We fly parcels from a harbour pad to nearby islands and are replacing our leased craft with our own fleet.
We need a battery multicopter drone that one person can load, launch and put away.

1. Volume: 40 craft a year.
2. Payload: one parcel of up to 3 kg and 270 × 160 × 200 mm, loaded by one person with the rotors off.
3. Delivery: nobody meets the craft. After landing it leaves the parcel upright, with a fall of no more than 300 mm, and takes off again unaided. Parcels must stay in if power fails.
4. Endurance: 0.35 h of hover with the full parcel, drawing no more than 1,550 W.
5. Supply: two of our existing packs, each 22.2 V, 16 Ah, 140 × 103 × 73 mm and 1.7 kg, changed without tools.
6. Noise: rotors turn no faster than 3,200 rpm.
7. Size: ready to fly, it stays within a 1.8 m square. Put away without tools, it fits a rack bay 750 × 750 mm and 1,000 mm high.
8. Mass: no more than 15 kg with packs and no parcel.
9. Failure: if a rotor or its control fails, the craft stops its rotors and comes down at 9 m/s or less. This must not be able to go off while people handle it. A stop button on the body is required.
10. Landing: concrete or gravel, up to 3 g with the parcel aboard.
11. Environment: outdoors, −20 to 50 °C, rain and salt air.
12. Cost: aim for USD 12,000 a craft without packs, and no more than USD 3,000 of one-off tooling in total.

## Design

**What the hover asks for**

I budget 10.95 kg for the craft with packs, so 13.95 kg with the parcel, or 137 N. The packs go in series: 44.4 V and 710 Wh. Hovering for 0.35 h at 1,550 W takes 543 Wh, which leaves about a quarter for wind.

The size limit decides the rotors. Four rotors with 87 mm between them could each be 856 mm across in a 1.8 m square. Six would survive a failed motor, but could only be about 556 mm across, with less disc area and a quarter more ideal power. I choose four, and a parachute for the failure.

Stock 30-inch blades are 762 mm across. On a 600 mm arm radius they span 1,611 mm. Ideal power is 137^1.5 / √(2 × 1.225 × 1.82) = 759 W. With a rotor figure of merit of 0.6 and 83% for motor and controller that becomes 1,525 W. Electronics add 23 W.

**Motors without gears**

A hover takes about 1.43 N m per rotor at 2,100 rpm. The bought stator and magnet ring are rated at 1.7 N m, with a peak of 3.5. At 3,200 rpm torque rises with speed squared to 3.3 N m, and thrust to 80 N per rotor, 2.3 times the hover. Direct drive therefore suffices at the budget. At 12.6 kg a hover takes 1.43 × 153 / 137 = 1.6 N m, so near the rating that the windings' heat must be tested.

The stainless shaft runs in two 6900 bearings, and the lower one takes the thrust. Base and bell are turned aluminium. Each 48 g blade pulls with roughly 0.048 × 0.16 × 335² = 860 N. A 6 mm shoulder screw holds it in both hub and cap.

**An arm that thrust holds open**

The rack bay demands folding arms. A sideways hinge would put the thrust moment across the length of its pin, where play tilts the rotor. I fold the arm down instead. The pivot lies 10.5 mm below the arm's axis, and thrust presses a tongue against the roof of a fork.

The moment is 80 N × 0.282 m = 22.6 N m. At the roof's outer edge, 25 mm from the pivot, it becomes 900 N. The 6 mm pin then carries about 820 N in double shear, or 15 MPa. A sprung 4 mm lock pin in a 4.4 mm hole carries only the arm's weight.

The tubes are 30 mm aluminium. The inner one has a 2.5 mm wall, for stiffness: its bending stress at the root socket is only 80 × 400 × 15 / 20,590 = 23 MPa. I estimate the arm's first mode at 42 Hz, against 35 Hz of rotor speed in a loaded hover, or 37 at 12.6 kg. That must be tested, as must bursts of full thrust, which run through that mode at about 2,500 rpm.

**Doors that need no power to stay shut**

The parcel rests between the legs on two doors, 228 mm above the ground. A single flap on the same hinge line would pass about 70 mm above the ground, poor on gravel, and would carry the whole parcel on one linkage. Two doors pass at 161 mm and share it.

With half the parcel's weight at a door's lip, the hinge torque is 14.7 N × 0.12 m = 1.8 N m. On the 35 mm lever this puts about 60 N into the link. A 19 mm crank then needs at most 1.1 N m, and the servo gives 2. Shut, the crank lies 5° past dead centre, so the parcel's weight pulls it onto a stop.

The doors open 66° and leave about 305 mm between their lips. The craft lifts off with them open and shuts them in the air. Loading is from behind, through a lid held by two ring pins.

**Coming down after a failure**

A bought 5 m² canopy gives √(2 × 137 / (1.225 × 0.8 × 5)) = 7.5 m/s. A spring pushes it out, so there is no gas charge to replace. Its force falls from 183 to 37 N over 144 mm, which gives 15.8 J, enough to throw about 0.5 kg some 3 m.

A servo swings a sear off the head of the piston's stem. Friction at a coefficient of 0.1 on both faces asks for 2 × 0.1 × 183 × 0.03 = 1.1 N m, and the servo stalls at 3.2. On the ground a ring pin blocks the piston, but only once it has been put in. The trigger has its own cell. It shares a loop with the stop button, and opening that loop cuts all motor commands and the door servos' supply.

**A frame for forty a year**

Two laser-cut aluminium plates, 44 mm apart, hold four turned root blocks. Carbon laminate would be lighter, but the cost aim favours sheet, tube and bar. The fairings, doors, battery trays and canister are sintered nylon, because moulds would break the tooling limit. The process also allows their bosses and ribs in one piece. Fairing skins are 1 mm and door skins 1.2 mm. The deck is routed phenolic.

Each pair of legs is one bent 20 × 1 mm tube. I take a 3 g landing on two legs, 205 N each. The worst bending is at the saddle: 205 × 185 / 270 = 140 MPa, about half of yield.

**Leads through moving joints**

Power and signal leads run inside the arms and through the fold. They pass above the pivot, so folding asks for 25 mm more length; two loose turns in the outer tube supply it. Each pack has a 125 A fuse and an anti-spark plug. The covers' leads, apart from the coaxial ones, end in plugs on the deck. All have a loop, so that a cover can be laid aside.

**Building and servicing it**

Motors are built first, then arms with their harness drawn through before the pod closes. Arms, legs, trays and power board go on the bottom plate. All the board's leads are plugged in while it lies open. Top plate, walls, deck with parachute, and covers follow. The hopper then hangs on two rails that slide out for service, and the rotors go on last. Packs leave at front and rear after a plug is pulled and one strap is opened.

**Check against the brief**

- Volume, 40 a year: the processes suit it and need no moulds.
- Parcel: met for size, and one person slides it in from behind with the stop button latched. Clearance is tight, about 3 mm a side at the loading rim and under 2 mm at the foot of the doors' sloping walls.
- Delivery: met for the fall, at most 228 mm. Whether the parcel lands upright is to be tested. A 200 mm parcel reaches 33 mm up between the open doors, so take-off must be straight up; to be tested.
- Doors without power: met at rest by the over-centre crank. Under 3 g, to be tested. I expect the lips to sag 4 to 8 mm with 3 kg.
- Hover, 0.35 h at 1,550 W: missed as drawn, since 12.6 kg takes about 1.8 kW (see Mass). At the budget of 10.95 kg it is calculated at 1,548 W, to be tested. There is no margin.
- Packs: met, with 0.5 mm a side in the trays and no tool for plug or strap. In series, one dead pack stops all rotors, and the parachute must answer for it.
- Rotor speed: 3,200 rpm must be set as a limit, since the motor could reach about 4,280 unloaded on full packs (85 rpm/V × 50.4 V); to be tested. Full thrust would draw about 120 A against the 125 A fuses and load the 120 A pack plugs and the 30 A arm plugs fully. It is for bursts only.
- Size: met. Open 1,611 of 1,800 mm square; folded by hand about 650 of 750 mm square with the blades laid along the arms, and 878 of 1,000 mm high.
- Mass: 10.95 kg is a budget, to be weighed. Aluminium and nylon may bring it to 12.6 kg. That meets 15 kg, but a hover would then take about 1.8 kW and miss the power limit. So 12.6 − 10.95 = 1.65 kg would have to come out before release, or the buyer would have to accept 1.8 kW, which takes 0.35 × 1,800 = 630 of the packs' 710 Wh and leaves a ninth for wind instead of a quarter, to be tested. Carbon plates and tubes alone cannot save that much, since the aluminium ones weigh only about 1.4 kg in all. Where the rest can come out has to be worked out.
- Descent: 7.5 m/s calculated at the budget, and √(2 × 153 / (1.225 × 0.8 × 5)) = 7.9 m/s at 12.6 kg, both under 9; opening shock and least height to be tested. The rotors have no brake; that they stop before the lines tighten is to be tested. The stop button is provided, but a hand reaches it only across the rotors, whose discs turn about 68 mm lower, so a stop by radio has to be worked out as well. The need that the parachute cannot go off while people handle the craft is missed. The ring pin protects people only while it is in, so it must go in first after a landing. Before release, the trigger must therefore be made to cut the sear servo's supply from touchdown to the next take-off, and a switch at the pin must keep the rotors from starting while it is in. The model still lacks this cut-off and this switch, as well as the mass saving named above. How the trigger tells a landing from a fall has to be worked out and tested. So has the way of the switch's lead past the rain seal, as the canister has only 0.5 mm of room all round in the covers.
- Landing: legs meet 3 g by calculation, even at 12.6 kg: 230 × 185 / 270 = 158 of about 276 MPa; doors and nylon joints to be tested.
- Weather and temperature: to be tested, above all pack capacity at −20 °C and rain and salt at the vented side walls, behind which the power board still needs a protective coating.
- Cost: not costed. Parts and hours must be priced before release, and bending dies and jigs set against the USD 3,000 for tooling. Aluminium stock, printed nylon and bought drives and electronics serve it.

Two more points stay open. Blade tips pass 23 mm from the covers' corners in plan; how much of that the arms' play and bending take must be calculated. The nylon canister base carries the cocked spring all the time, so creep needs a long test.

design.py (build123d, millimetres) builds the pieces and their assembly, and ends with product, the parts list, where each made piece names the folder of its shop programs. Its other words: bodies: what moves as one, the first standing still; joins: how the copies of a body hold; joints: a tree, each at 0 in the pose drawn; stops: copies that meet at the end of a range; loops: pins that close a linkage; springs: their two ends; cables: drawn only; order: each copy with the way it comes from, and how far; show: about six seconds of the product at work; slings: cloth or cord fast to two bodies; carries: the load of its use; yearly: how many are made in a year; spec: the ratings, loads, sizes and flows of such a product; drives: what moves each axis; tools: tool points with their payload; balances: it walks, flies, swims or balances; tolerances: datums, sizes and fits that matter, by piece. Part 1 of 4:

FILE: design.py
"""Parcel delivery quadcopter: folding arms, a clamshell hopper and a rescue parachute. The nose points to -y."""

from functools import cache
from math import asin, atan2, cos, degrees, pi, radians, sin, tan

from build123d import *


# Threads and holes
PITCH = {3: 0.5, 4: 0.7, 5: 0.8}
CLEARANCE = {3: 3.4, 4: 4.5}
PILOT_D = 2.4  # for tapping screws ST2.9 in PA12
INSERT_D, INSERT_L = 4, 5  # heat-set inserts M3
BOSS_D = 8
SKIN, BAY_SKIN, DOOR_SKIN = 1, 1, 1.2
LEAD_IN = 0.5

# Layout
ARM_Z = 522
ROTOR_R = 600
ARM_ANGLES = (225, 315, 45, 135)  # front right, front left, rear left, rear right
ROTOR_ANGLES = (-46, 55, -18, 34)
ROTOR_HANDS = (1, -1, 1, -1)  # 1: anticlockwise from above

TUBE_D, TUBE_WALL = 30, 1
INNER_WALL = 2.5  # it keeps the arm's first mode above the rotor's speed in a loaded hover
SOCKET_D, SOCKET_BORE = 34, 30.1
INNER_TUBE_R, INNER_TUBE_L, INNER_PIN_X = 170.5, 102, 15
OUTER_TUBE_L, OUTER_PIN_X = 197, 20
CROSS_PIN_D = 3

# Root block
ROOT_R, ROOT_L, ROOT_BORE, ROOT_SEAT_X = 108, 92, 29.4, 62
ROOT_FLANGE_D, ROOT_FLANGE_T, ROOT_W, ROOT_H = 54, 7, 35, 44
ROOT_FLANGE_X, ROOT_SCREW_Y = (3.5, 36.5), 12
ROOT_THREAD, ROOT_DRILLED = 8, 10.2
ROOT_PIN_X = INNER_TUBE_R + INNER_PIN_X - ROOT_R

# Fold: x from the pivot, z from the arm's axis
FOLD_R, PIVOT_Z, PIVOT_D = 318, -10.5, 6
COLLAR_D, COLLAR_W, COLLAR_X0, COLLAR_X1, COLLAR_TAPER = 44, 35, -22, 25, 5
FORK_X0, FORK_SEAT_X, FORK_WALL_X = -75, -45, -12.5
SLOT_W, SLOT_X, SLOT_R, ROOF_Z = 24, -8.5, 4.5, 14
FORK_BORE, FORK_WAY, TONGUE_WAY, TONGUE_FLARE = 29.4, 22, 13, 3  # cable ways that pass an XT30 plug; the harness bends over the flare
FORK_PIN_X = INNER_TUBE_R + INNER_TUBE_L - INNER_PIN_X - FOLD_R
TONGUE_D, TONGUE_W, TONGUE_NOSE, TONGUE_TOP = 38, 21.8, 6, 13.95
RAMP_L, RAMP_H = 7.5, 5  # it lifts the lock's pin as the arm is raised
SHOULDER_X0, SHOULDER_X1 = 26.5, 44
SPIGOT_D, SPIGOT_L, SPIGOT_BORE, SPIGOT_FLOOR_X = 27.8, 30, 25.4, 30
TONGUE_ROOM_D, TONGUE_ROOM_X, DRILL_POINT = 18, 12, 118
LOCK_X, LOCK_Z, LOCK_SEAT_D, LOCK_PIN_D, LOCK_TRAVEL = 6, 21, 14, 4, 5
LOCK_THREAD, LOCK_PITCH, LOCK_HOLE_D = 8, 0.75, 4.4  # with this play the roof takes the thrust, and the pin only the arm's weight
BUSH_D, BUSH_L, BUSH_FLANGE_D, BUSH_FLANGE_T, BUSH_PRESS = 8, 6, 12, 1, 0.04  # plain bush 6 x 8 x 6
PIN_PRESS, PIN_HEAD_D, PIN_HEAD_T, PIN_END = 0.03, 10, 1.5, 2.5
CLIP_D, CLIP_T = 5, 0.7  # groove for DIN 6799 5

# Motor mount: x from the rotor's axis, z from the arm's axis
POD_L, POD_W, POD_R, POD_TOP, POD_BOTTOM = 74, 50, 4, 20, -18
POD_WALL, POD_ROOF, POD_ROOM_R = 1.5, 2, 14
POD_SCREWS = [(x, y) for x in (-33.5, 33.5) for y in (-21.5, 21.5)]
POD_THREAD, POD_DRILLED = 7, 9
NECK_X, NECK_BORE, NECK_SEAT_X, NECK_WAY = -90, 30.15, -40.5, 28
NECK_PIN_X = -48  # this cross pin sets the rotor's axis upright
LUG_W, LUG_Z, LUG_R, LUG_END_X, PINCH_X, PINCH_Z, PINCH_SEAT_D = 16, -25, 6.5, -62, (-83, -69), -20, 8
SLIT_W, SLIT_SAW_D, SLIT_TOP, SLIT_END_X = 1.5, 50, -12, -68
POD_COVER_T, POD_COVER_H, POD_FLOOR_T = 2.5, 22, 2
POD_CUP = ((66, 46, 18), (40, 36, 14))  # length, width, corner radius at rim and floor
ESC_SIZE, ESC_Z, ESC_SCREW_X = (40, 28, 13), -2, 12  # on the side wall, which the rotor's wash cools
XT30_W, XT30_T, XT30_L, XT30_NOSE, XT30_PITCH, XT30_LIFT = 10.2, 5.2, 8, 5, 5, 3.5  # the arm's plug, and its axis over the controller's face
STUD_D, STUD_Y, WHIP_L, WHIP_TILT = 6, 9, 58, 45
LIGHT_SCREWS = [(-5, 0), (5, 0)]  # in the front pods these holes stay open as drains

# Motor: z from the mount's top
MOTOR_PILOT_BORE = 26.05
MOTOR_D, MOTOR_PILOT_D, MOTOR_PILOT_L, MOTOR_PCD, MOTOR_VENT_D = 87, 26, 2, 37, 9
BEARING_BORE, BEARING_D, BEARING_W, BEARING_STEP_D, BALL_PCD, BALL_D = 10, 22, 6, 19, 16, 3.2  # 6900 with clearance C3
BEARING_PRESS, BEARING_FLOAT, SHAFT_SLIP = 0.015, 0.02, 0.01  # one tight ring each: the lower bearing's outer and the upper one's inner
WAVE_D, WAVE_BORE, WAVE_T, WAVE_H, WAVE_SHIM_BORE = 21.6, 17.8, 0.3, 1.2, 16  # wave washer under the floating outer ring, 30 N
SLEEVE_D, SLEEVE_BORE, SHAFT_WASHER_T = 13, 10.1, 3  # the shaft's screw clamps washer, inner rings and sleeve against the shoulder
BASE_D, BASE_H, BASE_FLOOR, BASE_ROOM_D, BASE_HUB_D = 53, 22, 5.5, 47, 27
STATOR_D, STATOR_BORE, STATOR_Z, STATOR_H, SLOTS = 79, 50, 5, 13, 36
STATOR_SEAT_D = STATOR_BORE - 0.04
RING_BORE, RING_Z, RING_TOP, MAGNETS, AIR_GAP = 84.4, 4, 21, 42, 0.5
BELL_SPIGOT_L, BELL_ROOM_D, BELL_UNDER, BELL_FACE = 2.5, 81, 23.2, 25.5
BELL_BOSS_D, BELL_TOP, BELL_BORE = 29, 38, 12.5
WINDOWS, WINDOW_R0, WINDOW_R1, SPOKE_W, WINDOW_CORNER = 6, 19, 37, 6, 3.5
SHIM_T, SHAFT_PRESS, SHAFT_HEAD_D, SHAFT_HEAD_T = 0.2, 0.04, 15, 3
SHAFT_END, SHAFT_HOLLOW_D, SHAFT_HOLLOW_L, SHAFT_THREAD, SHAFT_DRILLED = -1.5, 7, 26, 9, 12

# Rotor: 30 x 9.8 inch, folding
HUB_L, HUB_W, HUB_T, HUB_BLOCK_L, HUB_BLOCK_H, HUB_PCD = 76, 28, 4.5, 25.8, 9, 22
HUB_CAP_T, HUB_THREAD, HUB_DRILLED = 3, 9.5, 11.5
BLADE_PIVOT, BLADE_BORE, BLADE_LUG_D, BLADE_LUG_T, BLADE_LUG_L = 25, 8.1, 24, 7.7, 22
PIVOT_BORE, PIVOT_SLEEVE_D, PIVOT_SCREW_L = 6.1, 8, 16  # the nut clamps cap, sleeve and hub solid, and the blade turns on the sleeve
FRICTION_D, FRICTION_BORE, FRICTION_T = 20, 8.3, 0.5
BLADE_ROWS = [(41, 20, 6, 0), (52, 25, 6.5, 6), (74, 48, 6, 17), (102, 65, 5.5, 21), (140, 68, 5, 16), (200, 58, 4, 11), (270, 45, 3, 8.5),
              (335, 31, 2.2, 7), (368, 21, 1.6, 6), (381, 10, 1.2, 6)]  # radius, chord, thickness, blade angle

BOTTOM_T, TOP_T, PLATE_X, TOP_PLATE_Y = 2, 1.5, 104, 107
EAR_R, EAR_W, SHELF_X, SHELF_Y0, SHELF_Y1, PLATE_R = 151, 42, 73, 144, 207, 4
FLOOR_Z, CEILING_Z = ARM_Z - ROOT_H / 2, ARM_Z + ROOT_H / 2
UNDER_Z, TOP_Z = FLOOR_Z - BOTTOM_T, CEILING_Z + TOP_T
WINDOW_R = 8
BOTTOM_WINDOWS = [(0, 0, 68, 96), (71, 0, 36, 104), (0, 77, 96, 26), (0, 122, 96, 36), (0, 173, 116, 48)]  # x, y, width, length, mirrored
TOP_WINDOWS = [(0, 0, 48, 76), (65, 0, 40, 108), (0, 76, 56, 36)]
SPACER_D, SPACER_L, SPACER_THREAD, SPACER_DRILLED = 6, 62, 8, 10
SIDE_SPACER, END_SPACER = (94, 36), (40, 98)
DECK_T, DECK_GAP = 2, 0.5
DECK_Z = TOP_Z + SPACER_L
DECK_TOP = DECK_Z + DECK_T
DECK_WINDOWS = [(0, 0, 78, 78), (79, 0, 26, 48), (73, 72, 42, 44), (0, 80, 56, 28), (42, 130, 30, 44), (0, 130, 24, 44), (83, 124, 22, 40), (0, 186, 124, 52)]
DECK_SOCKET_AT, DECK_SOCKET_D = (75, 37), 8  # one socket for each cover's leads, beside the seam
DAMPER_AT, DAMPER_HOLE, DAMPER_H = (34, 46), 6, 10
FC_TRAY, FC_SIZE, FC_SCREW_Y = (84, 108, TOP_T), (44, 94, 30), 36
FC_TRAY_WINDOWS = [(0, 0, 30, 52), (30, 0, 12, 64)]
FC_TRAY_Z = TOP_Z + DAMPER_H
RADIO_SIZE, RADIO_SCREW_X, RADIO_AT = (60, 42, 16), 22, (42, 128)
UNIT_THREAD = 7  # depth of the M3 holes in bought cases

# Distribution board
BOARD_SIZE, BOARD_R, BOARD_SCREW, BOARD_LIFT = (100, 136, 2), 4, (43, 61), 6
BOARD_Z = FLOOR_Z + BOARD_LIFT
BOARD_TOP = BOARD_Z + BOARD_SIZE[2]
INLET_X, INLET_Y, OUTLET_AT, COMMAND_AT = 8, (-45, -60), (41, 40), (43, 23)  # two M5 terminals for each pole at the front; an XT60 and a command socket for each arm
BOARD_SOCKETS = {"power A": (-24, 62), "commands": (-8, 62), "power B": (6, 62), "trigger": (18.6, 62), "stop": (30, 62), "radio": (27, 52),
                 "hopper": (27, -61), "modem and beacon": (-26, -61)}

# Side walls and covers
WALL_X, WALL_Y, WALL_END, SKIRT_Y, WALL_T = 106, 140, (76, 180), 70, 1.4
COVER_LEVELS = [(598, (107.5, 141), (72, 222), (40, 224)), (615, (107.5, 141), (72, 222), (40, 224)), (644, (107.5, 141), (72, 226), (34, 264)),
                (670, (100, 135), (66, 218), (30, 252)), (684, (84, 120), (54, 200), (24, 228))]  # height; shoulder, corner and beak in plan
COVER_TOP, COVER_R, COVER_SEAM = COVER_LEVELS[-1][0], 10, 0.25
COVER_SCREW_Y, COVER_SCREW_Z = (60, 125), 602.5
COVER_SEAT_X = COVER_LEVELS[0][1][0] - SKIN
GASKET_T, GASKET_SQUEEZED, GASKET_W, LEDGE_W = 3, 2, 5, 6
SEAM_INSET, SEAM_FLANGE_T, RAIN_COLLAR_D, RAIN_COLLAR_H, RAIN_FLANGE_T = 1.3, 2.4, 129, 4, 1.5  # seals of the seam and round the canister
CAMERA_D, CAMERA_L, CAMERA_Y, CAMERA_Z = 24, 36, -261, 657
BUTTON_D, SWITCH_Y, DOOR_BUTTON_Y, DOOR_BUTTON_Z = 16, 45, -120, 385
STUB_AT = (45, 165)
BEACON_Y, BEACON_FOOT_D, BEACON_FOOT_T, BEACON_SCREW_X = -168, 46, 3, 17
BEACON_STEM_D, BEACON_BORE, BEACON_STEP, BEACON_H, BEACON_LAMP_H = 22, 16, 36, 74, 22
BEACON_RIB_Y, BEACON_RIB_H, BEACON_PILOT_D, BEACON_PILOT_H = 20, 14, 19, 3
LTE_D, LTE_L, LTE_PLUG_L = 42, 120, 18

# Satellite antennas
MAST_D, MAST_X, MAST_Y, MAST_Z0, MAST_KNEE_Z, MAST_LEAN, MAST_BEND_R, MAST_L = 12, 120, -40, 568, 619, 58, 36, 128
MAST_CLAMP_D, MAST_CLAMP_Z, MAST_CLAMP_H, MAST_PINCH_X, MAST_PINCH_W = 18, 565, 29, 12.5, 10
GNSS_X, GNSS_Z, GNSS_DISC_D, GNSS_DISC_T, GNSS_SCREW_Y, GNSS_TOP = 240, 708, 60, 3, 17, 780
HEAD_SOCKET_L, MAST_WAY_Z = 20, 554

# Packs: -y toward the nose
PACK_W, PACK_H, PACK_Y0, PACK_Y1, PACK_Z = 140, 73, -112, -215, 521
TRAY_T, TRAY_PLAY, TRAY_SCREWS = 1.6, 0.5, [(x, y) for x in (-66.5, 66.5) for y in (-150, -200)]
STRAP_W, STRAP_T, STRAP_X = 25, 1.2, 8
PLUG_X, PLUG_W, PLUG_T, PLUG_H, PLUG_Z, PLUG_SCREW_X, PLUG_SCREW_Z = -35, 26, 14, 44, 518, 18, 511
PLUG_GRIP = 0.06
FUSE_SIZE, FUSE_AT, FUSE_SCREW_Y, FUSE_SHELF_T, TRAY_RIB_X = (20, 60, 16), (-25, -168), 14, 2.5, (-12, 30)

# Landing gear: aluminium tubes
LEG_D, LEG_WALL, LEG_Y, LEG_LEAN, KNEE_Z, THIGH_LEAN, LEG_BEND_R, LEG_END = 20, 1, 118, 6.5, 335, 20, 60, 11
SKID_D, SKID_L, SKID_X, FOOT_D, FOOT_L, FOOT_END, FOOT_BORE = 18, 530, 255, 28, 45, 5, 17.4
SKID_Z = FOOT_D / 2
TEE_L, TEE_H, TEE_WALL, TEE_WEB, TEE_SLIT, TEE_BOLT = 50, 46, 3.5, 14, 1.2, (18.5, 17.5)
SADDLE_X, SADDLE_W, SADDLE_L, SADDLE_H, SADDLE_GAP, SADDLE_SCREW_Y = 60, 20, 40, 13.5, 1, 15
SADDLE_LUG, SADDLE_LUG_END, SADDLE_R = 14, 8.5, 3.5
HOOP_Z = UNDER_Z - SADDLE_H
RAIL_D, RAIL_L, RAIL_BORE, RAIL_DROP, RAIL_EYE_D, RAIL_EYE_L = 12, 270, 12.1, 23.5, 16.8, 10
RAIL_Z = HOOP_Z - RAIL_DROP

# Hopper
BOX_LEVELS = [(218, 108, 274), (262, 128, 288), (445, 93, 257), (451, 87, 251)]  # height, half width, half length
BOX_FLOOR, BOX_BELT, BOX_TOP, BOX_R = BOX_LEVELS[0][0], BOX_LEVELS[1][0], BOX_LEVELS[-1][0], 14
BOX_LEAN = degrees(atan2(BOX_LEVELS[1][1] - BOX_LEVELS[2][1], BOX_LEVELS[2][0] - BOX_BELT))
BAY_Y, DOOR_GAP, BULKHEAD_Y, BULKHEAD_T = 158, 1, 167, 2
RIM_W, RIM_T, NOSE_SCREWS = 13, 2.5, [(-106, 340), (-84, 438), (0, 443), (84, 438), (106, 340)]
HINGE_X, HINGE_Z, ROD_D, ROD_L, KNUCKLE_D, KNUCKLE_BORE, KNUCKLES, KNUCKLE_GAP = 120.5, 317, 3, 340, 7.4, 3.3, 10, 0.6
ROD_POINT = 1.2  # it leads the lid's hinge block onto the rod
HINGE_SLIT, HINGE_BLOCK_Y, HINGE_BLOCK_L, HINGE_BLOCK_H, HINGE_BLOCK_T, HINGE_SCREW_Z = 4.2, 159, 16, 32, 3, 10.5
ROOF_FRAME_H = 14
LID_RIM_H, LID_RIM_T = 18, 3  # the hood's rear rim holds the loaded hinge rods in line while the lid is off
TORSION_BOX_X, RUNNER_X, DOOR_RIB_H, DOOR_RIBS, LEVER_T = 70, 50, 10, 5, 4
LEVER_RIM, LEVER_HEAD = 9, 17  # round the lever's window, and from its top to the link's pin
BEAM_W, BEAM_H, BEAM_WAY, BEAM_WAY_D = 29, 28, (77, 187), 12  # the box beam that carries the doors' servos
HOPPER_SOCKET_Y, HOPPER_SOCKET_D, SOCKET_PANEL_T = -212, 14, 2
SENSOR_AT, SENSOR_SIZE, SENSOR_SCREW_X, SENSOR_EYE_D = (26, -225), (44, 26, 18), 17, 18
GUARD_Y, GUARD_X, GUARD_Z, GUARD_LIP, GUARD_SCREW_X, GUARD_CUP = -137, 95, (290, 356), 5, 9, 3  # it keeps parcel and fingers from the links
BUTTON_RAMP_L, BUTTON_RAMP_H, DOOR_BUTTON_L = 50, 14, 12  # the ramp leads a parcel past the button's back

# Loading lid: the hopper's rear end slides off; a ring pin at each side holds one of its tongues
LATCH_Y, LATCH_Z, LATCH_END = 80, 400, 9
LATCH_W, LATCH_T, LATCH_UNDER, LATCH_PLAY, LATCH_ROOT, KEEPER_T = 14, 3, 2.3, 0.3, 14, 1.6
GRILLE_BAR, GRILLE_RIM = 12, 9  # the lid's face stops the parcel
DETENT_D, DETENT_HOLE, DETENT_GRIP, DETENT_TIP, DETENT_EYE_Z, DETENT_RING_D, DETENT_WIRE = 5, 5.2, 8, 6, 7.3, 18, 1.5

# Servo, standard case, and the door linkage
SERVO_L, SERVO_W, SERVO_UP, SERVO_DOWN, SERVO_AXIS, SERVO_EARS, SERVO_EAR_T = 40.4, 20, 10, 26.7, 10.1, 54.5, 2.5
SERVO_MID = SERVO_AXIS - SERVO_L / 2
SERVO_HOLES = [(SERVO_MID + x, y) for x in (-24.75, 24.75) for y in (-5, 5)]
HORN_TOP, HORN_T, HORN_W, HORN_HOLES = 17.5, 4.5, 8, (10, 19)
CRANK, LINK_L, LINK_W, LINK_T, LINK_BORE, LEVER, LEVER_DIP, CRANK_TURN = HORN_HOLES[1], 60, 10, 5.8, 4.1, 35, 18, 175
DOOR_SWING = 2 * degrees(asin(CRANK / LEVER))
LINK_ANGLE = 90 + LEVER_DIP + DOOR_SWING / 2  # shut, the link lies along the chord of the lever's swing
OVER_CENTRE, CRANK_STOP = 5, 8  # shut, the crank lies so far past the link's line, and the parcel's weight pulls it onto its stop
LINK_Y = HORN_TOP - BULKHEAD_Y

# Parachute: z from the deck
CHUTE_D, CHUTE_WALL, CHUTE_TOP, CHUTE_SCREW_SQUARE = 120, 1.2, 868 - DECK_TOP, 70
CHUTE_BORE = CHUTE_D - 2 * CHUTE_WALL
CAP_D, CAP_H, CAP_T, CAP_RIBS = 136, 53.5, 1.2, 8
CAP_PLAY, CAP_PAD, CAP_PAD_R, CAP_PAD_Z = 0.4, (10, 15, 3.2), 62.35, -40  # four foam pads, squeezed a quarter, grip the tube with about 17 N
BRIDLE_D, BRIDLE_NOTCH = 4, 15
TIE_MOUNT, TIE_MOUNT_Z, TIE_MOUNT_ANGLES = 26, 738 - DECK_TOP, (270, 0)
DRUM_H, DRUM_FLOOR_T, DRUM_SPIGOT_H, DRUM_SCREW_ANGLES = 53, 3, 10, (45, 135, 225, 315)
DRUM_WAY_ANGLE, DRUM_WAY_Z = 70, 8
SEAR_R, SEAR_T, SEAR_PLAY, SEAR_SLOT, SEAR_TURN, SEAR_SERVO_Z = 30, 2, 0.3, 5.2, 30, 27.7
SEAR_Z = SEAR_SERVO_Z + HORN_TOP
STEM_D, STEM_NECK_D, STEM_NECK_L, STEM_HEAD_T, STEM_THREAD, STEM_THREAD_L = 8, 4, 4, 3, 5, 13
SPRING_D, SPRING_WIRE, SPRING_COILS, SPRING_L, SPRING_FREE = 54, 3.2, 8, 58, 238  # 183 N cocked; 15.8 J throw the canopy about 3 m
PISTON_D, PISTON_T, PISTON_FLOOR_T, PISTON_SKIRT, PISTON_LAND, PISTON_WAIST_D = CHUTE_BORE - 1, 3.5, 1.5, 46.5, 3, 103
GUIDE_D, DRUM_RIB_H, RIB_T, PISTON_HUB_D, PISTON_HUB_L, PISTON_HUB_T = 14, 24, 2, 17, 26, 5
PISTON_Z = DRUM_H + SPRING_L
PISTON_HUB_Z, PISTON_STROKE = PISTON_Z - PISTON_HUB_L, CHUTE_TOP - PISTON_Z - PISTON_T
CORD_D, CORD_X, CORD_KNOT_D, CORD_CUP_H, CORD_BEND_R = 3, 42, 6, 6, 4.5  # two cords stop the piston at the rim, so that the bore is smooth
SAFETY_ANGLE, SAFETY_Z, SAFETY_BOSS_D, SAFETY_PLAY = 312, 706 - DECK_TOP, 12, 2  # the safety pin stands over the ledge of the piston's waist, with room for the drum to settle
CANOPY_D, CANOPY_H = 114, 140
BRIDLE_Y, FRONT_BRIDLE_Y = 17, 68
PULL_CORD = [(70, 235, 858), (70, 235, 810), (64, 245, 740), (70, 262, 696), (72, 292, 694)]  # the safety pin's lanyard: radius, bearing, height

LOW, HIGH = (Align.CENTER, Align.CENTER, Align.MIN), (Align.CENTER, Align.CENTER, Align.MAX)
FAR = 1000


def polar(radius, angle):
    return radius * cos(radians(angle)), radius * sin(radians(angle))


def turned_by(point, angle):
    c, s = polar(1, angle)
    return point[0] * c - point[1] * s, point[0] * s + point[1] * c


def circle_of(diameter, count, first=0):
    return [polar(diameter / 2, first + 360 * k / count) for k in range(count)]


def corners(x, y):
    """The point and its mirror images in both axes, each once."""
    return sorted({(a * x, b * y) for a in (-1, 1) for b in (-1, 1)})


def all_round(quarter):
    """An outline from its quarter at +x, +y."""
    half = [*quarter, *((-x, y) for x, y in reversed(quarter))]
    return [*half, *((-x, -y) for x, y in half)]


def chamfered(points):
    """Corners (radius, length) of a turned outline; a third figure chamfers that corner."""
    out = []
    for k, (r, s, *size) in enumerate(points):
        if not size:
            out.append((r, s))
            continue
        for other in (points[k - 1], points[(k + 1) % len(points)]):
            way = Vector(other[0] - r, other[1] - s).normalized() * size[0]
            out.append((round(r + way.X, 4), round(s + way.Y, 4)))
    return out


def outline(points, plane=Plane.XY, radius=0):
    """A polygon on a plane, its corners rounded."""
    area = sum(a[0] * b[1] - a[1] * b[0] for a, b in zip(points, [*points[1:], points[0]]))
    with BuildSketch(plane) as sketch:
        Polygon(*(points if area > 0 else points[::-1]), align=None)
        if radius:
            fillet(sketch.vertices(), radius)
    return sketch.sketch


def turn(points, axis=Axis.Z, mode=Mode.ADD):
    """Revolves a half section (radius, length) about z or x."""
    points = chamfered(points)
    revolve(outline(points, Plane.XZ) if axis == Axis.Z else outline([(s, r) for r, s in points]), axis, mode=mode)


def facing(origin, way):
    """A place whose z axis points that way."""
    return Plane(origin, z_dir=way).location


def drill(places, d, depth):
    """Holes that go down from each place."""
    with Locations(*places):
        Cylinder(d / 2, depth, align=HIGH, mode=Mode.SUBTRACT)


def tap(places, d, thread, drilled):
    drill(places, d, thread)
    drill(places, d - PITCH[d], drilled)


def lead_in(places, d):
    """Chamfers the mouths of holes that go down from each place."""
    with Locations(*places):
        Cone(d / 2, d / 2 + LEAD_IN, LEAD_IN, align=HIGH, mode=Mode.SUBTRACT)


def through(places, d, length=FAR):
    with Locations(*places):
        Cylinder(d / 2, length, mode=Mode.SUBTRACT)


def posts(places, d, height, align=LOW):
    with Locations(*places):
        Cylinder(d / 2, height, align=align)


def block(x0, x1, y0, y1, z0, z1, mode=Mode.ADD):
    with Locations(((x0 + x1) / 2, (y0 + y1) / 2, (z0 + z1) / 2)):
        Box(abs(x1 - x0), abs(y1 - y0), abs(z1 - z0), mode=mode)


def across(y):
    """The plane at y, with x and z as its own x and y; it faces -y."""
    return Plane.XZ.offset(-y)


def along_y(x, y, z):
    return facing((x, y, z), (0, 1, 0))


def along_x(x, y, z):
    return facing((x, y, z), (1, 0, 0))


# ---------------------------------------------------------------- arms

ROOT_STEPS = [(x + side * ROOT_FLANGE_T / 2) for x in ROOT_FLANGE_X for side in (-1, 1)]
ROOT_SECTION = [(ROOT_BORE / 2, 0, LEAD_IN), (ROOT_FLANGE_D / 2, 0), (ROOT_FLANGE_D / 2, ROOT_STEPS[1]), (SOCKET_D / 2, ROOT_STEPS[1]), (SOCKET_D / 2, ROOT_STEPS[2]),
                (ROOT_FLANGE_D / 2, ROOT_STEPS[2]), (ROOT_FLANGE_D / 2, ROOT_STEPS[3]), (SOCKET_D / 2, ROOT_STEPS[3]), (SOCKET_D / 2, ROOT_L, LEAD_IN),
                (SOCKET_BORE / 2, ROOT_L, LEAD_IN), (SOCKET_BORE / 2, ROOT_SEAT_X), (ROOT_BORE / 2, ROOT_SEAT_X)]
ROOT_SCREWS = [(x, y) for x in ROOT_FLANGE_X for y in (-ROOT_SCREW_Y, ROOT_SCREW_Y)]


def make_root_block():
    with BuildPart() as root:
        turn(ROOT_SECTION, Axis.X)
        Box(FAR, ROOT_W, ROOT_H, mode=Mode.INTERSECT)
        tap([facing((x, y, side * ROOT_H / 2), (0, 0, side)) for x, y in ROOT_SCREWS for side in (-1, 1)], 4, ROOT_THREAD, ROOT_DRILLED)
        through([(ROOT_PIN_X, 0, 0)], CROSS_PIN_D)
    return root.part


def tube(d, wall, length, pins=()):
    """Along x from 0, with upright cross holes."""
    with BuildPart() as part:
        with BuildSketch(Plane.YZ):
            Circle(d / 2)
            Circle(d / 2 - wall, mode=Mode.SUBTRACT)
        extrude(amount=length)
        if pins:
            through([(x, 0, 0) for x in pins], CROSS_PIN_D)
    return part.part


def make_inner_tube():
    return tube(TUBE_D, INNER_WALL, INNER_TUBE_L, (INNER_PIN_X, INNER_TUBE_L - INNER_PIN_X))


OUTER_PINS = (OUTER_PIN_X, ROTOR_R + NECK_PIN_X - FOLD_R - SHOULDER_X1)


def make_outer_tube():
    return tube(TUBE_D, TUBE_WALL, OUTER_TUBE_L, OUTER_PINS)


FORK_SECTION = [(SOCKET_BORE / 2, FORK_X0, LEAD_IN), (SOCKET_D / 2, FORK_X0, LEAD_IN), (SOCKET_D / 2, COLLAR_X0), (COLLAR_D / 2, COLLAR_X0 + COLLAR_TAPER),
                (COLLAR_D / 2, COLLAR_X1, 1.5), (FORK_WAY / 2, COLLAR_X1), (FORK_WAY / 2, FORK_WALL_X, LEAD_IN), (FORK_BORE / 2, FORK_WALL_X), (FORK_BORE / 2, FORK_SEAT_X),
                (SOCKET_BORE / 2, FORK_SEAT_X)]


def fork_slot():
    """Its corners are relieved, so that the bushes' flanges lie flat."""
    with BuildSketch() as slot:
        with Locations((SLOT_X + COLLAR_D / 2, 0)):
            RectangleRounded(COLLAR_D, SLOT_W, SLOT_R)
        for side in (-1, 1):
            with Locations((0, side * (SLOT_W / 2 - SLOT_R))):
                SlotCenterToCenter(BUSH_FLANGE_D, 2 * SLOT_R)
    return slot.sketch


def make_fold_fork():
    """The tongue lies between the cheeks; thrust presses it against the roof, and folded it stops at the slot's end."""
    with BuildPart() as fork:
        turn(FORK_SECTION, Axis.X)
        Box(FAR, COLLAR_W, FAR, mode=Mode.INTERSECT)
        extrude(Plane.XY.offset(ROOF_Z) * fork_slot(), amount=-COLLAR_D, mode=Mode.SUBTRACT)
        through([along_y(0, 0, PIVOT_Z)], BUSH_D)
        drill([(LOCK_X, 0, COLLAR_D / 2)], LOCK_SEAT_D, COLLAR_D / 2 - LOCK_Z)
        drill([(LOCK_X, 0, LOCK_Z)], LOCK_THREAD, LOCK_Z)
        through([(FORK_PIN_X, 0, 0)], CROSS_PIN_D)
    return fork.part


TONGUE_SECTION = [(TONGUE_WAY / 2, -TONGUE_NOSE), (TONGUE_D / 2, -TONGUE_NOSE), (TONGUE_D / 2, SPIGOT_FLOOR_X), (SOCKET_D / 2, SPIGOT_FLOOR_X + COLLAR_TAPER),
                  (SOCKET_D / 2, SHOULDER_X1, LEAD_IN), (SPIGOT_D / 2, SHOULDER_X1), (SPIGOT_D / 2, SHOULDER_X1 + SPIGOT_L, LEAD_IN),
                  (SPIGOT_BORE / 2, SHOULDER_X1 + SPIGOT_L, LEAD_IN), (SPIGOT_BORE / 2, SPIGOT_FLOOR_X), (TONGUE_ROOM_D / 2, SPIGOT_FLOOR_X),
                  (TONGUE_ROOM_D / 2, TONGUE_ROOM_X), (TONGUE_WAY / 2, TONGUE_ROOM_X - (TONGUE_ROOM_D - TONGUE_WAY) / 2 / tan(radians(DRILL_POINT / 2)))]


def tongue_side():
    """The tongue from the side: its heel is rounded, so that it swings in the fork, and its nose is ramped."""
    low = -TONGUE_D / 2
    with BuildSketch() as side:
        Polygon((-TONGUE_NOSE, low), (SHOULDER_X0, low), (SHOULDER_X0, TONGUE_TOP), (RAMP_L - TONGUE_NOSE, TONGUE_TOP), (-TONGUE_NOSE, TONGUE_TOP - RAMP_H), align=None)
        fillet(side.vertices().group_by(Axis.Y)[0].sort_by(Axis.X)[0], PIVOT_Z - low)
    return side.sketch


def make_fold_tongue():
    with BuildPart() as blade:
        extrude(Plane.XZ * tongue_side(), amount=TONGUE_W / 2, both=True)
        block(SHOULDER_X0, FAR, -TONGUE_D, TONGUE_D, -TONGUE_D, TONGUE_D)
    with BuildPart() as tongue:
        turn(TONGUE_SECTION, Axis.X)
        fillet(tongue.edges().filter_by(GeomType.CIRCLE).group_by(Axis.X)[0].sort_by(SortBy.RADIUS)[0], TONGUE_FLARE)
        add(blade.part, mode=Mode.INTERSECT)
        through([along_y(0, 0, PIVOT_Z)], PIVOT_D - PIN_PRESS)
        drill([(LOCK_X, 0, TONGUE_TOP)], LOCK_HOLE_D, TONGUE_TOP)
        through([(SHOULDER_X1 + OUTER_PIN_X, 0, 0)], CROSS_PIN_D)
    return tongue.part


PIN_GRIP = COLLAR_W + 0.3
PIN_SECTION = [(0, PIN_HEAD_T), (PIN_HEAD_D / 2, PIN_HEAD_T, 0.4), (PIN_HEAD_D / 2, 0), (PIVOT_D / 2, 0), (PIVOT_D / 2, -PIN_GRIP),
               (CLIP_D / 2, -PIN_GRIP), (CLIP_D / 2, -PIN_GRIP - CLIP_T - 0.05), (PIVOT_D / 2, -PIN_GRIP - CLIP_T - 0.05),
               (PIVOT_D / 2, -PIN_GRIP - PIN_END, LEAD_IN), (0, -PIN_GRIP - PIN_END)]


def make_fold_pin():
    with BuildPart() as pin:
        turn(PIN_SECTION)
    return pin.part


def neck_section():
    """The clamp's neck, seen along the arm, with the lug for its pinch screws."""
    with BuildSketch() as neck:
        Circle(SOCKET_D / 2)
        Rectangle(LUG_W, -LUG_Z, align=(Align.CENTER, Align.MAX))
        fillet(neck.vertices().filter_by_position(Axis.Y, LUG_Z + 1, -1), LUG_R)
    return neck.sketch


MOTOR_SCREWS = circle_of(MOTOR_PCD, 4, 45)
MOTOR_VENTS = circle_of(MOTOR_PCD, 4)
ESC_SCREWS = [along_y(x, POD_W / 2, ESC_Z) for x in (-ESC_SCREW_X, ESC_SCREW_X)]


def make_motor_mount():
    with BuildPart() as mount:
        with BuildSketch(Plane.XY.offset(POD_BOTTOM)):
            RectangleRounded(POD_L, POD_W, POD_R)
        extrude(amount=POD_TOP - POD_BOTTOM)
        extrude(Plane.YZ.offset(NECK_X) * neck_section(), amount=-POD_L / 2 - NECK_X)
        block(LUG_END_X, 0, -POD_W, POD_W, LUG_Z, POD_BOTTOM, Mode.SUBTRACT)
        with BuildSketch(Plane.XY.offset(POD_BOTTOM)):
            RectangleRounded(POD_L - 2 * POD_WALL, POD_W - 2 * POD_WALL, POD_ROOM_R)
        extrude(amount=POD_TOP - POD_ROOF - POD_BOTTOM, mode=Mode.SUBTRACT)
        turn([(0, NECK_X), (NECK_BORE / 2 + LEAD_IN, NECK_X), (NECK_BORE / 2, NECK_X + LEAD_IN), (NECK_BORE / 2, NECK_SEAT_X), (NECK_WAY / 2, NECK_SEAT_X),
              (NECK_WAY / 2, 0), (0, 0)], Axis.X, Mode.SUBTRACT)
        with BuildSketch(Plane.XZ):  # the slit runs out as the saw leaves it
            with Locations((SLIT_END_X - SLIT_SAW_D / 2, SLIT_TOP - SLIT_SAW_D / 2)):
                SlotCenterToCenter(SLIT_SAW_D, SLIT_SAW_D)
        extrude(amount=SLIT_W / 2, both=True, mode=Mode.SUBTRACT)
        drill([along_y(x, SOCKET_D, PINCH_Z) for x in PINCH_X], PINCH_SEAT_D, SOCKET_D - LUG_W / 2)
        drill([along_y(x, LUG_W / 2, PINCH_Z) for x in PINCH_X], CLEARANCE[4], LUG_W / 2)
        drill([along_y(x, 0, PINCH_Z) for x in PINCH_X], 4, SOCKET_D)
        through([(NECK_PIN_X, 0, 0)], CROSS_PIN_D)
        drill(ESC_SCREWS, CLEARANCE[3], POD_WALL)
        drill([(0, 0, POD_TOP)], MOTOR_PILOT_BORE, POD_ROOF)
        drill([(x, y, POD_TOP) for x, y in MOTOR_SCREWS], CLEARANCE[4], POD_ROOF)
        drill([(x, y, POD_TOP) for x, y in MOTOR_VENTS], MOTOR_VENT_D, POD_ROOF)
        tap([facing((x, y, POD_BOTTOM), (0, 0, -1)) for x, y in POD_SCREWS], 3, POD_THREAD, POD_DRILLED)
    return mount.part


def pod_cup(wall, floor):
    with BuildPart() as cup:
        for z, (length, width, radius) in zip((-POD_COVER_T, floor - POD_COVER_H), POD_CUP):
            with BuildSketch(Plane.XY.offset(z)):
                RectangleRounded(length - 2 * wall, width - 2 * wall, radius - wall)
        loft()
        extrude(cup.faces().sort_by(Axis.Z)[-1], amount=POD_COVER_T)
    return cup.part


def make_pod_cover():
    with BuildPart() as cover:
        with BuildSketch():
            RectangleRounded(POD_L, POD_W, POD_R)
            with Locations(*POD_SCREWS):
                Circle(CLEARANCE[3] / 2, mode=Mode.SUBTRACT)
        extrude(amount=-POD_COVER_T)
        add(pod_cup(0, 0))
        add(pod_cup(WALL_T, POD_FLOOR_T), mode=Mode.SUBTRACT)
        through([(0, y, 0) for y in (-STUD_Y, STUD_Y)], STUD_D + 0.4)
        through(LIGHT_SCREWS, CLEARANCE[3])
        with BuildSketch(Plane.XZ):  # vents
            with Locations((0, -POD_COVER_H / 2)), GridLocations(7, 1, 3, 1):
                SlotOverall(10, 3, rotation=90)
        extrude(amount=POD_W, both=True, mode=Mode.SUBTRACT)
    return cover.part


# ---------------------------------------------------------------- motors and rotors

SEAT_R, LOWER_SEAT, UPPER_SEAT = (BEARING_D - BEARING_PRESS) / 2, BEARING_W - MOTOR_PILOT_L, BASE_H - BEARING_W
FLOAT_R, WAVE_SEAT = (BEARING_D + BEARING_FLOAT) / 2, UPPER_SEAT - WAVE_H - SHIM_T
BASE_SECTION = [(SEAT_R, -MOTOR_PILOT_L, 0.3), (MOTOR_PILOT_D / 2, -MOTOR_PILOT_L, LEAD_IN), (MOTOR_PILOT_D / 2, 0), (BASE_D / 2, 0, LEAD_IN), (BASE_D / 2, STATOR_Z),
                (STATOR_SEAT_D / 2, STATOR_Z), (STATOR_SEAT_D / 2, STATOR_Z + STATOR_H, LEAD_IN), (BASE_HUB_D / 2, STATOR_Z + STATOR_H), (BASE_HUB_D / 2, BASE_H, LEAD_IN),
                (FLOAT_R, BASE_H, 0.3), (FLOAT_R, WAVE_SEAT), (BEARING_STEP_D / 2, WAVE_SEAT), (BEARING_STEP_D / 2, LOWER_SEAT), (SEAT_R, LOWER_SEAT)]


def make_motor_base():
    with BuildPart() as base:
        turn(BASE_SECTION)
        with BuildSketch(Plane.XY.offset(BASE_FLOOR)):
            Circle(BASE_ROOM_D / 2)
            Circle(BASE_HUB_D / 2, mode=Mode.SUBTRACT)
        extrude(amount=BASE_H, mode=Mode.SUBTRACT)
        through(MOTOR_SCREWS, 4)
        through(MOTOR_VENTS, MOTOR_VENT_D)
    return base.part


BELL_SPIGOT_D = RING_BORE - 0.05
BELL_SECTION = [(BELL_BORE / 2, BELL_UNDER), (BELL_ROOM_D / 2, BELL_UNDER), (BELL_ROOM_D / 2, RING_TOP - BELL_SPIGOT_L), (BELL_SPIGOT_D / 2, RING_TOP - BELL_SPIGOT_L, LEAD_IN),
                (BELL_SPIGOT_D / 2, RING_TOP), (MOTOR_D / 2, RING_TOP), (MOTOR_D / 2, BELL_FACE, 1.5), (BELL_BOSS_D / 2, BELL_FACE, 2), (BELL_BOSS_D / 2, BELL_TOP, LEAD_IN),
                (BELL_BORE / 2, BELL_TOP, LEAD_IN)]
HUB_SCREWS = circle_of(HUB_PCD, 4, 45)


def bell_windows():
    with BuildSketch() as windows:
        Circle(WINDOW_R1)
        Circle(WINDOW_R0, mode=Mode.SUBTRACT)
        with PolarLocations(WINDOW_R1 / 2, WINDOWS):
            Rectangle(WINDOW_R1 + 2, SPOKE_W, mode=Mode.SUBTRACT)
        fillet(windows.vertices(), WINDOW_CORNER)
    return windows.sketch


def make_motor_bell():
    with BuildPart() as bell:
        turn(BELL_SECTION)
        extrude(bell_windows(), amount=BELL_TOP, mode=Mode.SUBTRACT)
        tap([(x, y, BELL_TOP) for x, y in HUB_SCREWS], 3, HUB_THREAD, HUB_DRILLED)
    return bell.part


SHAFT_TOP, SLIP_R = BELL_TOP + SHAFT_HEAD_T, (BEARING_BORE - SHAFT_SLIP) / 2
SHAFT_SECTION = [(0, SHAFT_END), (SLIP_R, SHAFT_END, LEAD_IN), (SLIP_R, UPPER_SEAT - 2), (BEARING_BORE / 2, UPPER_SEAT - 1), (BEARING_BORE / 2, BASE_H),
                 ((BELL_BORE + SHAFT_PRESS) / 2, BASE_H, 0.3), ((BELL_BORE + SHAFT_PRESS) / 2, BELL_TOP), (SHAFT_HEAD_D / 2 - 0.02, BELL_TOP),
                 (SHAFT_HEAD_D / 2 - 0.02, SHAFT_TOP, LEAD_IN), (0, SHAFT_TOP)]


def make_motor_shaft():
    with BuildPart() as shaft:
        turn(SHAFT_SECTION)
        drill([(0, 0, SHAFT_TOP)], SHAFT_HOLLOW_D, SHAFT_HOLLOW_L)
        tap([facing((0, 0, SHAFT_END), (0, 0, -1))], 4, SHAFT_THREAD, SHAFT_DRILLED)
    return shaft.part


def make_bearing_sleeve():
    return ring(SLEEVE_BORE, SLEEVE_D, UPPER_SEAT - LOWER_SEAT)


def make_shaft_washer():
    return ring(CLEARANCE[4], SLEEVE_D, SHAFT_WASHER_T)


def make_stator():
    """Bought, wound and varnished."""
    with BuildPart() as stator:
        turn([(STATOR_BORE / 2, STATOR_Z, LEAD_IN), (28.5, STATOR_Z), (28.5, STATOR_Z + STATOR_H), (STATOR_BORE / 2, STATOR_Z + STATOR_H)])
        with BuildSketch(Plane.XY.offset(STATOR_Z)):  # pole shoes
            Circle(STATOR_D / 2)
            Circle(STATOR_D / 2 - 2, mode=Mode.SUBTRACT)
        extrude(amount=STATOR_H)
        with Locations((0, 0, STATOR_Z + STATOR_H / 2)), PolarLocations(33, SLOTS):  # coils
            Box(10, 4.4, STATOR_H + 5)
    return stator.part


def make_magnet_ring():
    """Bought: a steel yoke with its magnets."""
    with BuildPart() as ring:
        turn([(RING_BORE / 2, RING_Z), (MOTOR_D / 2, RING_Z), (MOTOR_D / 2, RING_TOP), (RING_BORE / 2, RING_TOP, 0.5)])
        with Locations((0, 0, STATOR_Z + STATOR_H / 2)), PolarLocations(STATOR_D / 2 + AIR_GAP + 1.25, MAGNETS):
            Box(2.5, 5, STATOR_H)
    return ring.part


BLADE_PIVOTS = [(-BLADE_PIVOT, 0), (BLADE_PIVOT, 0)]
HUB_H = HUB_T + HUB_BLOCK_H


def make_rotor_hub():
    """The middle block carries the cap, and stops the blades when they are folded. Each pivot's shoulder bears in both hub and cap."""
    with BuildPart() as hub:
        with BuildSketch():
            SlotOverall(HUB_L, HUB_W)
        extrude(amount=HUB_T)
        Box(HUB_BLOCK_L, HUB_W, HUB_H, align=LOW)
        through([(0, 0)], SHAFT_HEAD_D)
        through(HUB_SCREWS, CLEARANCE[3])
        through(BLADE_PIVOTS, PIVOT_BORE)
    return hub.part


def make_hub_cap():
    with BuildPart() as cap:
        with BuildSketch():
            SlotOverall(HUB_L, HUB_W)
        extrude(amount=HUB_CAP_T)
        through([(0, 0)], SHAFT_HEAD_D)
        through(HUB_SCREWS, CLEARANCE[3])
        through(BLADE_PIVOTS, PIVOT_BORE)
    return cap.part


def make_pivot_sleeve():
    return ring(PIVOT_BORE, PIVOT_SLEEVE_D, HUB_BLOCK_H)


def make_friction_washer():
    return ring(FRICTION_BORE, FRICTION_D, FRICTION_T)


def aerofoil(radius, chord, thickness, angle):
    """A cambered section; its leading edge points to +y and is raised by the blade angle."""
    stations = (1, 0.75, 0.5, 0.3, 0.14, 0.04)
    half = (0.08, 0.27, 0.44, 0.5, 0.44, 0.27)
    camber = 0.14 * chord * min(angle / 6, 1)
    place = lambda s, h: turned_by(((0.42 - s) * chord, h * thickness + camber * (s * (1 - s) - 0.15)), angle)
    points = [*(place(s, h) for s, h in zip(stations, half)), place(0, 0), *(place(s, -h) for s, h in zip(stations[::-1], half[::-1]))]
    with BuildSketch(Plane.YZ.offset(radius - BLADE_PIVOT)) as section:
        with BuildLine():
            Spline(*points)
            Line(points[-1], points[0])
        make_face()
    return section.sketch


@cache
def make_anticlockwise_blade():
    """Bought; its pivot is the origin."""
    with BuildPart() as blade:
        loft([aerofoil(*row) for row in BLADE_ROWS])
        with BuildSketch():
            Circle(BLADE_LUG_D / 2)
            Rectangle(BLADE_LUG_L, BLADE_LUG_D, align=(Align.MIN, Align.CENTER))
            Circle(BLADE_BORE / 2, mode=Mode.SUBTRACT)
        extrude(amount=BLADE_LUG_T / 2, both=True)
    return blade.part


def make_clockwise_blade():
    return mirror(make_anticlockwise_blade(), Plane.XZ)


# ---------------------------------------------------------------- frame

EAR = [turned_by((EAR_R, side * EAR_W / 2), 45) for side in (-1, 1)]
EAR_SLANT = EAR[0][0] - EAR[0][1]
PLATE_ROOT_HOLES = [turned_by((ROOT_R + x, y), angle) for angle in ARM_ANGLES for x, y in ROOT_SCREWS]
SADDLE_HOLES = [point for side in (-1, 1) for point in corners(SADDLE_X, LEG_Y + side * SADDLE_SCREW_Y)]
TRAY_HOLES = [turned_by(point, angle) for angle in (0, 180) for point in TRAY_SCREWS]
SPACERS = corners(*SIDE_SPACER) + corners(*END_SPACER)
RADIOS = corners(*RADIO_AT)
RADIO_HOLES = [(x + side * RADIO_SCREW_X, y) for x, y in RADIOS for side in (-1, 1)]
CHUTE_SCREWS = circle_of(CHUTE_SCREW_SQUARE * 2 ** 0.5, 4)
FC_SCREWS = corners(0, FC_SCREW_Y)
DECK_SOCKET_HOLES = [turned_by(DECK_SOCKET_AT, angle) for angle in (0, 180)]  # rear, front


def plate(shape, thickness, windows, holes):
    """A flat plate with mirrored windows; holes: {diameter: places}."""
    with BuildPart() as part:
        with BuildSketch():
            add(shape)
            for x, y, width, length in windows:
                with Locations(*corners(x, y)):
                    RectangleRounded(width, length, min(WINDOW_R, width / 2 - 1), mode=Mode.SUBTRACT)
            for d, places in holes.items():
                with Locations(*places):
                    Circle(d / 2, mode=Mode.SUBTRACT)
        extrude(amount=thickness)
    return part.part


def make_bottom_plate():
    shape = outline(all_round([(PLATE_X, PLATE_X - EAR_SLANT), *EAR, (SHELF_X, SHELF_Y0), (SHELF_X, SHELF_Y1)]), radius=PLATE_R)
    return plate(shape, BOTTOM_T, BOTTOM_WINDOWS, {CLEARANCE[4]: PLATE_ROOT_HOLES + SADDLE_HOLES, CLEARANCE[3]: TRAY_HOLES + corners(*BOARD_SCREW)})


def make_top_plate():
    shape = outline(all_round([(PLATE_X, PLATE_X - EAR_SLANT), *EAR, (TOP_PLATE_Y - EAR_SLANT, TOP_PLATE_Y)]), radius=PLATE_R)
    return plate(shape, TOP_T, TOP_WINDOWS, {CLEARANCE[4]: PLATE_ROOT_HOLES, CLEARANCE[3]: SPACERS, DAMPER_HOLE: corners(*DAMPER_AT)})


def make_controller_tray():
    shape = outline(all_round([(FC_TRAY[0] / 2, FC_TRAY[1] / 2)]), radius=WINDOW_R)
    return plate(shape, FC_TRAY[2], FC_TRAY_WINDOWS, {CLEARANCE[3]: FC_SCREWS, DAMPER_HOLE: corners(*DAMPER_AT)})


def cover_plan(level, inset=0, z=None):
    """The covers' outline at one of their levels."""
    height, *quarter = COVER_LEVELS[level]
    with BuildSketch(Plane.XY.offset(height if z is None else z)) as plan:
        Polygon(*all_round(quarter), align=None)
        if inset:
            offset(amount=-inset, kind=Kind.INTERSECTION)
        fillet(plan.vertices(), COVER_R - inset)
    return plan.sketch


def make_deck():
    return plate(cover_plan(0, SKIN + DECK_GAP, 0), DECK_T, DECK_WINDOWS,
                 {CLEARANCE[4]: CHUTE_SCREWS, CLEARANCE[3]: SPACERS + RADIO_HOLES, DECK_SOCKET_D + 0.2: DECK_SOCKET_HOLES})


SPACER_SECTION = [(0, 0), (SPACER_D / 2, 0, 0.3), (SPACER_D / 2, SPACER_L, 0.3), (0, SPACER_L)]

def make_spacer():
    with BuildPart() as spacer:
        turn(SPACER_SECTION)
        tap([Pos(0, 0, SPACER_L), facing((0, 0, 0), (0, 0, -1))], 3, SPACER_THREAD, SPACER_DRILLED)
    return spacer.part


def make_power_board():
    return plate(outline(all_round([(BOARD_SIZE[0] / 2, BOARD_SIZE[1] / 2)]), radius=BOARD_R), BOARD_SIZE[2], [],
                 {3.2: corners(*BOARD_SCREW), 5.3: [(x, y) for x in (-INLET_X, INLET_X) for y in INLET_Y]})


@cache
def make_left_wall():
    """It drops over two spacers, and the deck shuts it in. z from the top plate."""
    path = [(WALL_END[0], -WALL_END[1]), (WALL_X, -WALL_Y), (WALL_X, WALL_Y), WALL_END]
    inner = [(x - WALL_T * (1 if x == WALL_X else 1.25), y) for x, y in path[::-1]]
    clamp_z = MAST_CLAMP_Z - TOP_Z
    screws = [along_x(COVER_SEAT_X, side * y, COVER_SCREW_Z - TOP_Z) for y in COVER_SCREW_Y for side in (-1, 1)]
    with BuildPart() as wall:
        extrude(outline(path + inner), amount=SPACER_L)
        block(WALL_X - WALL_T, WALL_X, -SKIRT_Y, SKIRT_Y, UNDER_Z - TOP_Z, 0)
        for y in (-SIDE_SPACER[1], SIDE_SPACER[1]):
            for z in (0, SPACER_L - 5):
                posts([(SIDE_SPACER[0], y, z)], SPACER_D + 4, 5)
                block(SIDE_SPACER[0], WALL_X, y - 2, y + 2, z, z + 5)
            through([(SIDE_SPACER[0], y)], SPACER_D + 0.4)
        block(SIDE_SPACER[0] + SPACER_D / 2 + 0.5, WALL_X, -SIDE_SPACER[1] - 2, -SIDE_SPACER[1] + 2, 0, SPACER_L)  # a post behind the mast's clamp
        posts(screws, BOSS_D, INSERT_L + 3, HIGH)
        drill(screws, INSERT_D, INSERT_L + 3)
        with BuildSketch(Plane.XY.offset(clamp_z)):  # slit clamp for the antenna mast
            with Locations((MAST_X, MAST_Y)):
                Circle(MAST_CLAMP_D / 2)
                Rectangle(MAST_X - WALL_X + WALL_T / 2, MAST_PINCH_W, align=(Align.MAX, Align.CENTER))
                Rectangle(MAST_PINCH_X + 4.5, MAST_PINCH_W, align=(Align.MIN, Align.CENTER))
        extrude(amount=MAST_CLAMP_H)
        drill([(MAST_X, MAST_Y, SPACER_L)], MAST_D, DECK_Z - MAST_Z0)
        lead_in([(MAST_X, MAST_Y, clamp_z + MAST_CLAMP_H)], MAST_D)
        through([(MAST_X, MAST_Y)], MAST_D - 3)
        block(MAST_X, FAR, MAST_Y - 0.6, MAST_Y + 0.6, 0, SPACER_L, Mode.SUBTRACT)
        through([along_y(MAST_X + MAST_PINCH_X, MAST_Y, clamp_z + MAST_CLAMP_H / 2)], CLEARANCE[3])
        through([along_x(WALL_X, MAST_Y, MAST_WAY_Z - TOP_Z)], 6, 3 * WALL_T)  # antenna lead
        with BuildSketch(Plane.YZ.offset(WALL_X)):  # vents for the board
            with Locations((0, ARM_Z - TOP_Z)), GridLocations(12, 1, 8, 1):
                SlotOverall(24, 4, rotation=90)
        extrude(amount=-WALL_T, mode=Mode.SUBTRACT)
    return wall.part


def make_right_wall():
    return mirror(make_left_wall(), Plane.YZ)


LEDGE_Z, RAIN_COLLAR_TOP = DECK_TOP + GASKET_SQUEEZED, COVER_TOP + RAIN_COLLAR_H


def cover_section(inset):
    """The covers' outline at their seam; x across and y up."""
    with BuildSketch() as section:
        Polygon(*both_sides([(COVER_LEVELS[0][1][0], FLOOR_Z), *((level[1][0], level[0]) for level in COVER_LEVELS[2:])]), align=None)
        offset(amount=-inset, kind=Kind.INTERSECTION)
    return section.sketch


def seam_strip(inset, width):
    """It follows the left of that outline from the ledge to the top of the rain collar."""
    bore = (CHUTE_D + 1) / 2
    with BuildSketch() as strip:
        add(cover_section(inset))
        add(cover_section(inset + width), mode=Mode.SUBTRACT)
        with Locations((bore, RAIN_COLLAR_TOP)):
            Rectangle(RAIN_COLLAR_D / 2 - bore - 0.2, RAIN_COLLAR_H + inset + 1, align=(Align.MIN, Align.MAX))
        with Locations((bore, LEDGE_Z)):
            Rectangle(FAR, FAR, align=(Align.MIN, Align.MIN), mode=Mode.INTERSECT)
    return strip.sketch


def cover_shell(ribs=()):
    """The front half of the fairing. Its ledge, its seam's flanges and its collar each press a gasket."""
    heights, ledge, seat = [level[0] for level in COVER_LEVELS], LEDGE_Z, -GASKET_SQUEEZED / 2
    flange = across(seat) * seam_strip(SKIN / 2, GASKET_W + 1.5)
    with BuildPart() as room:
        loft([cover_plan(k, inset, z + lift) for k, (z, inset, lift) in enumerate(zip(heights, (SKIN, SKIN, 1.1 * SKIN, 1.1 * SKIN, SKIN / 2), (-1, SKIN, 0, -SKIN / 2, -SKIN)))], ruled=True)
        block(-FAR, FAR, -FAR, FAR, ledge, ledge + 1.5, Mode.SUBTRACT)
        extrude(cover_plan(0, SKIN + LEDGE_W, ledge), amount=1.5)
        block(-COVER_SEAT_X, COVER_SEAT_X, seat, -seat, ledge, ledge + 1.5)
        for y in ribs:
            block(-FAR, FAR, y - WALL_T / 2, y + WALL_T / 2, COVER_TOP - BEACON_RIB_H, FAR, Mode.SUBTRACT)
    with BuildPart() as shell:
        loft([cover_plan(k) for k in range(len(COVER_LEVELS))], ruled=True)
        add(room.part, mode=Mode.SUBTRACT)
        posts([(0, 0, RAIN_COLLAR_TOP)], RAIN_COLLAR_D, RAIN_COLLAR_H + SKIN, HIGH)
        block(-RAIN_COLLAR_D / 2, RAIN_COLLAR_D / 2, seat, -seat, COVER_TOP - 2 * SKIN, FAR, Mode.SUBTRACT)
        for half in (flange, flange.mirror(Plane.YZ)):
            extrude(half, amount=SEAM_FLANGE_T, dir=(0, -1, 0))
        through([(0, 0, COVER_TOP)], CHUTE_D + 1, 20)
        block(-FAR, FAR, -COVER_SEAM, FAR, 0, FAR, Mode.SUBTRACT)  # two halves, for the printer's size
        through([along_x(0, -y, COVER_SCREW_Z) for y in COVER_SCREW_Y], CLEARANCE[3])
    return shell.part


def make_front_cover():
    camera = along_y(0, CAMERA_Y, CAMERA_Z)
    with BuildPart() as cover:
        add(cover_shell(ribs=(BEACON_Y - BEACON_RIB_Y, BEACON_Y + BEACON_RIB_Y)))
        posts([camera], CAMERA_D + 3, 20)
        through([camera], CAMERA_D + 0.2, 60)
        posts([(0, BEACON_Y, COVER_TOP)], BEACON_FOOT_D + 6, 3, HIGH)
        posts([(x, BEACON_Y, COVER_TOP) for x in (-BEACON_SCREW_X, BEACON_SCREW_X)], BOSS_D, 9, HIGH)
        drill([(x, BEACON_Y, COVER_TOP) for x in (-BEACON_SCREW_X, BEACON_SCREW_X)], PILOT_D, 9)
        posts([(0, BEACON_Y, COVER_TOP)], BEACON_PILOT_D, BEACON_PILOT_H)  # it locates the mast and keeps rain from the bore
        drill([(0, BEACON_Y, COVER_TOP + BEACON_PILOT_H)], BEACON_BORE, 12)
    return cover.part


SHOULDER_LOW, SHOULDER_HIGH = [(level[1][0], level[0]) for level in COVER_LEVELS[2:4]]
SHOULDER_WAY = Vector(SHOULDER_HIGH[1] - SHOULDER_LOW[1], 0, SHOULDER_LOW[0] - SHOULDER_HIGH[0]).normalized()
SWITCH_PLACE = facing(((SHOULDER_LOW[0] + SHOULDER_HIGH[0]) / 2, SWITCH_Y, (SHOULDER_LOW[1] + SHOULDER_HIGH[1]) / 2), SHOULDER_WAY)
PANEL_T = 2.5  # at switches and antenna studs


def make_rear_cover():
    stubs = [(x, STUB_AT[1], COVER_TOP) for x in (-STUB_AT[0], STUB_AT[0])]
    with BuildPart() as cover:
        add(cover_shell(), rotation=(0, 0, 180))
        posts([SWITCH_PLACE * Pos(0, 0, -SKIN / 2)], BUTTON_D + 7, PANEL_T - SKIN / 2, HIGH)
        through([SWITCH_PLACE], BUTTON_D + 0.3, 10)
        posts(stubs, STUD_D + 8, PANEL_T, HIGH)
        through(stubs, STUD_D + 0.4, 10)
    return cover.part
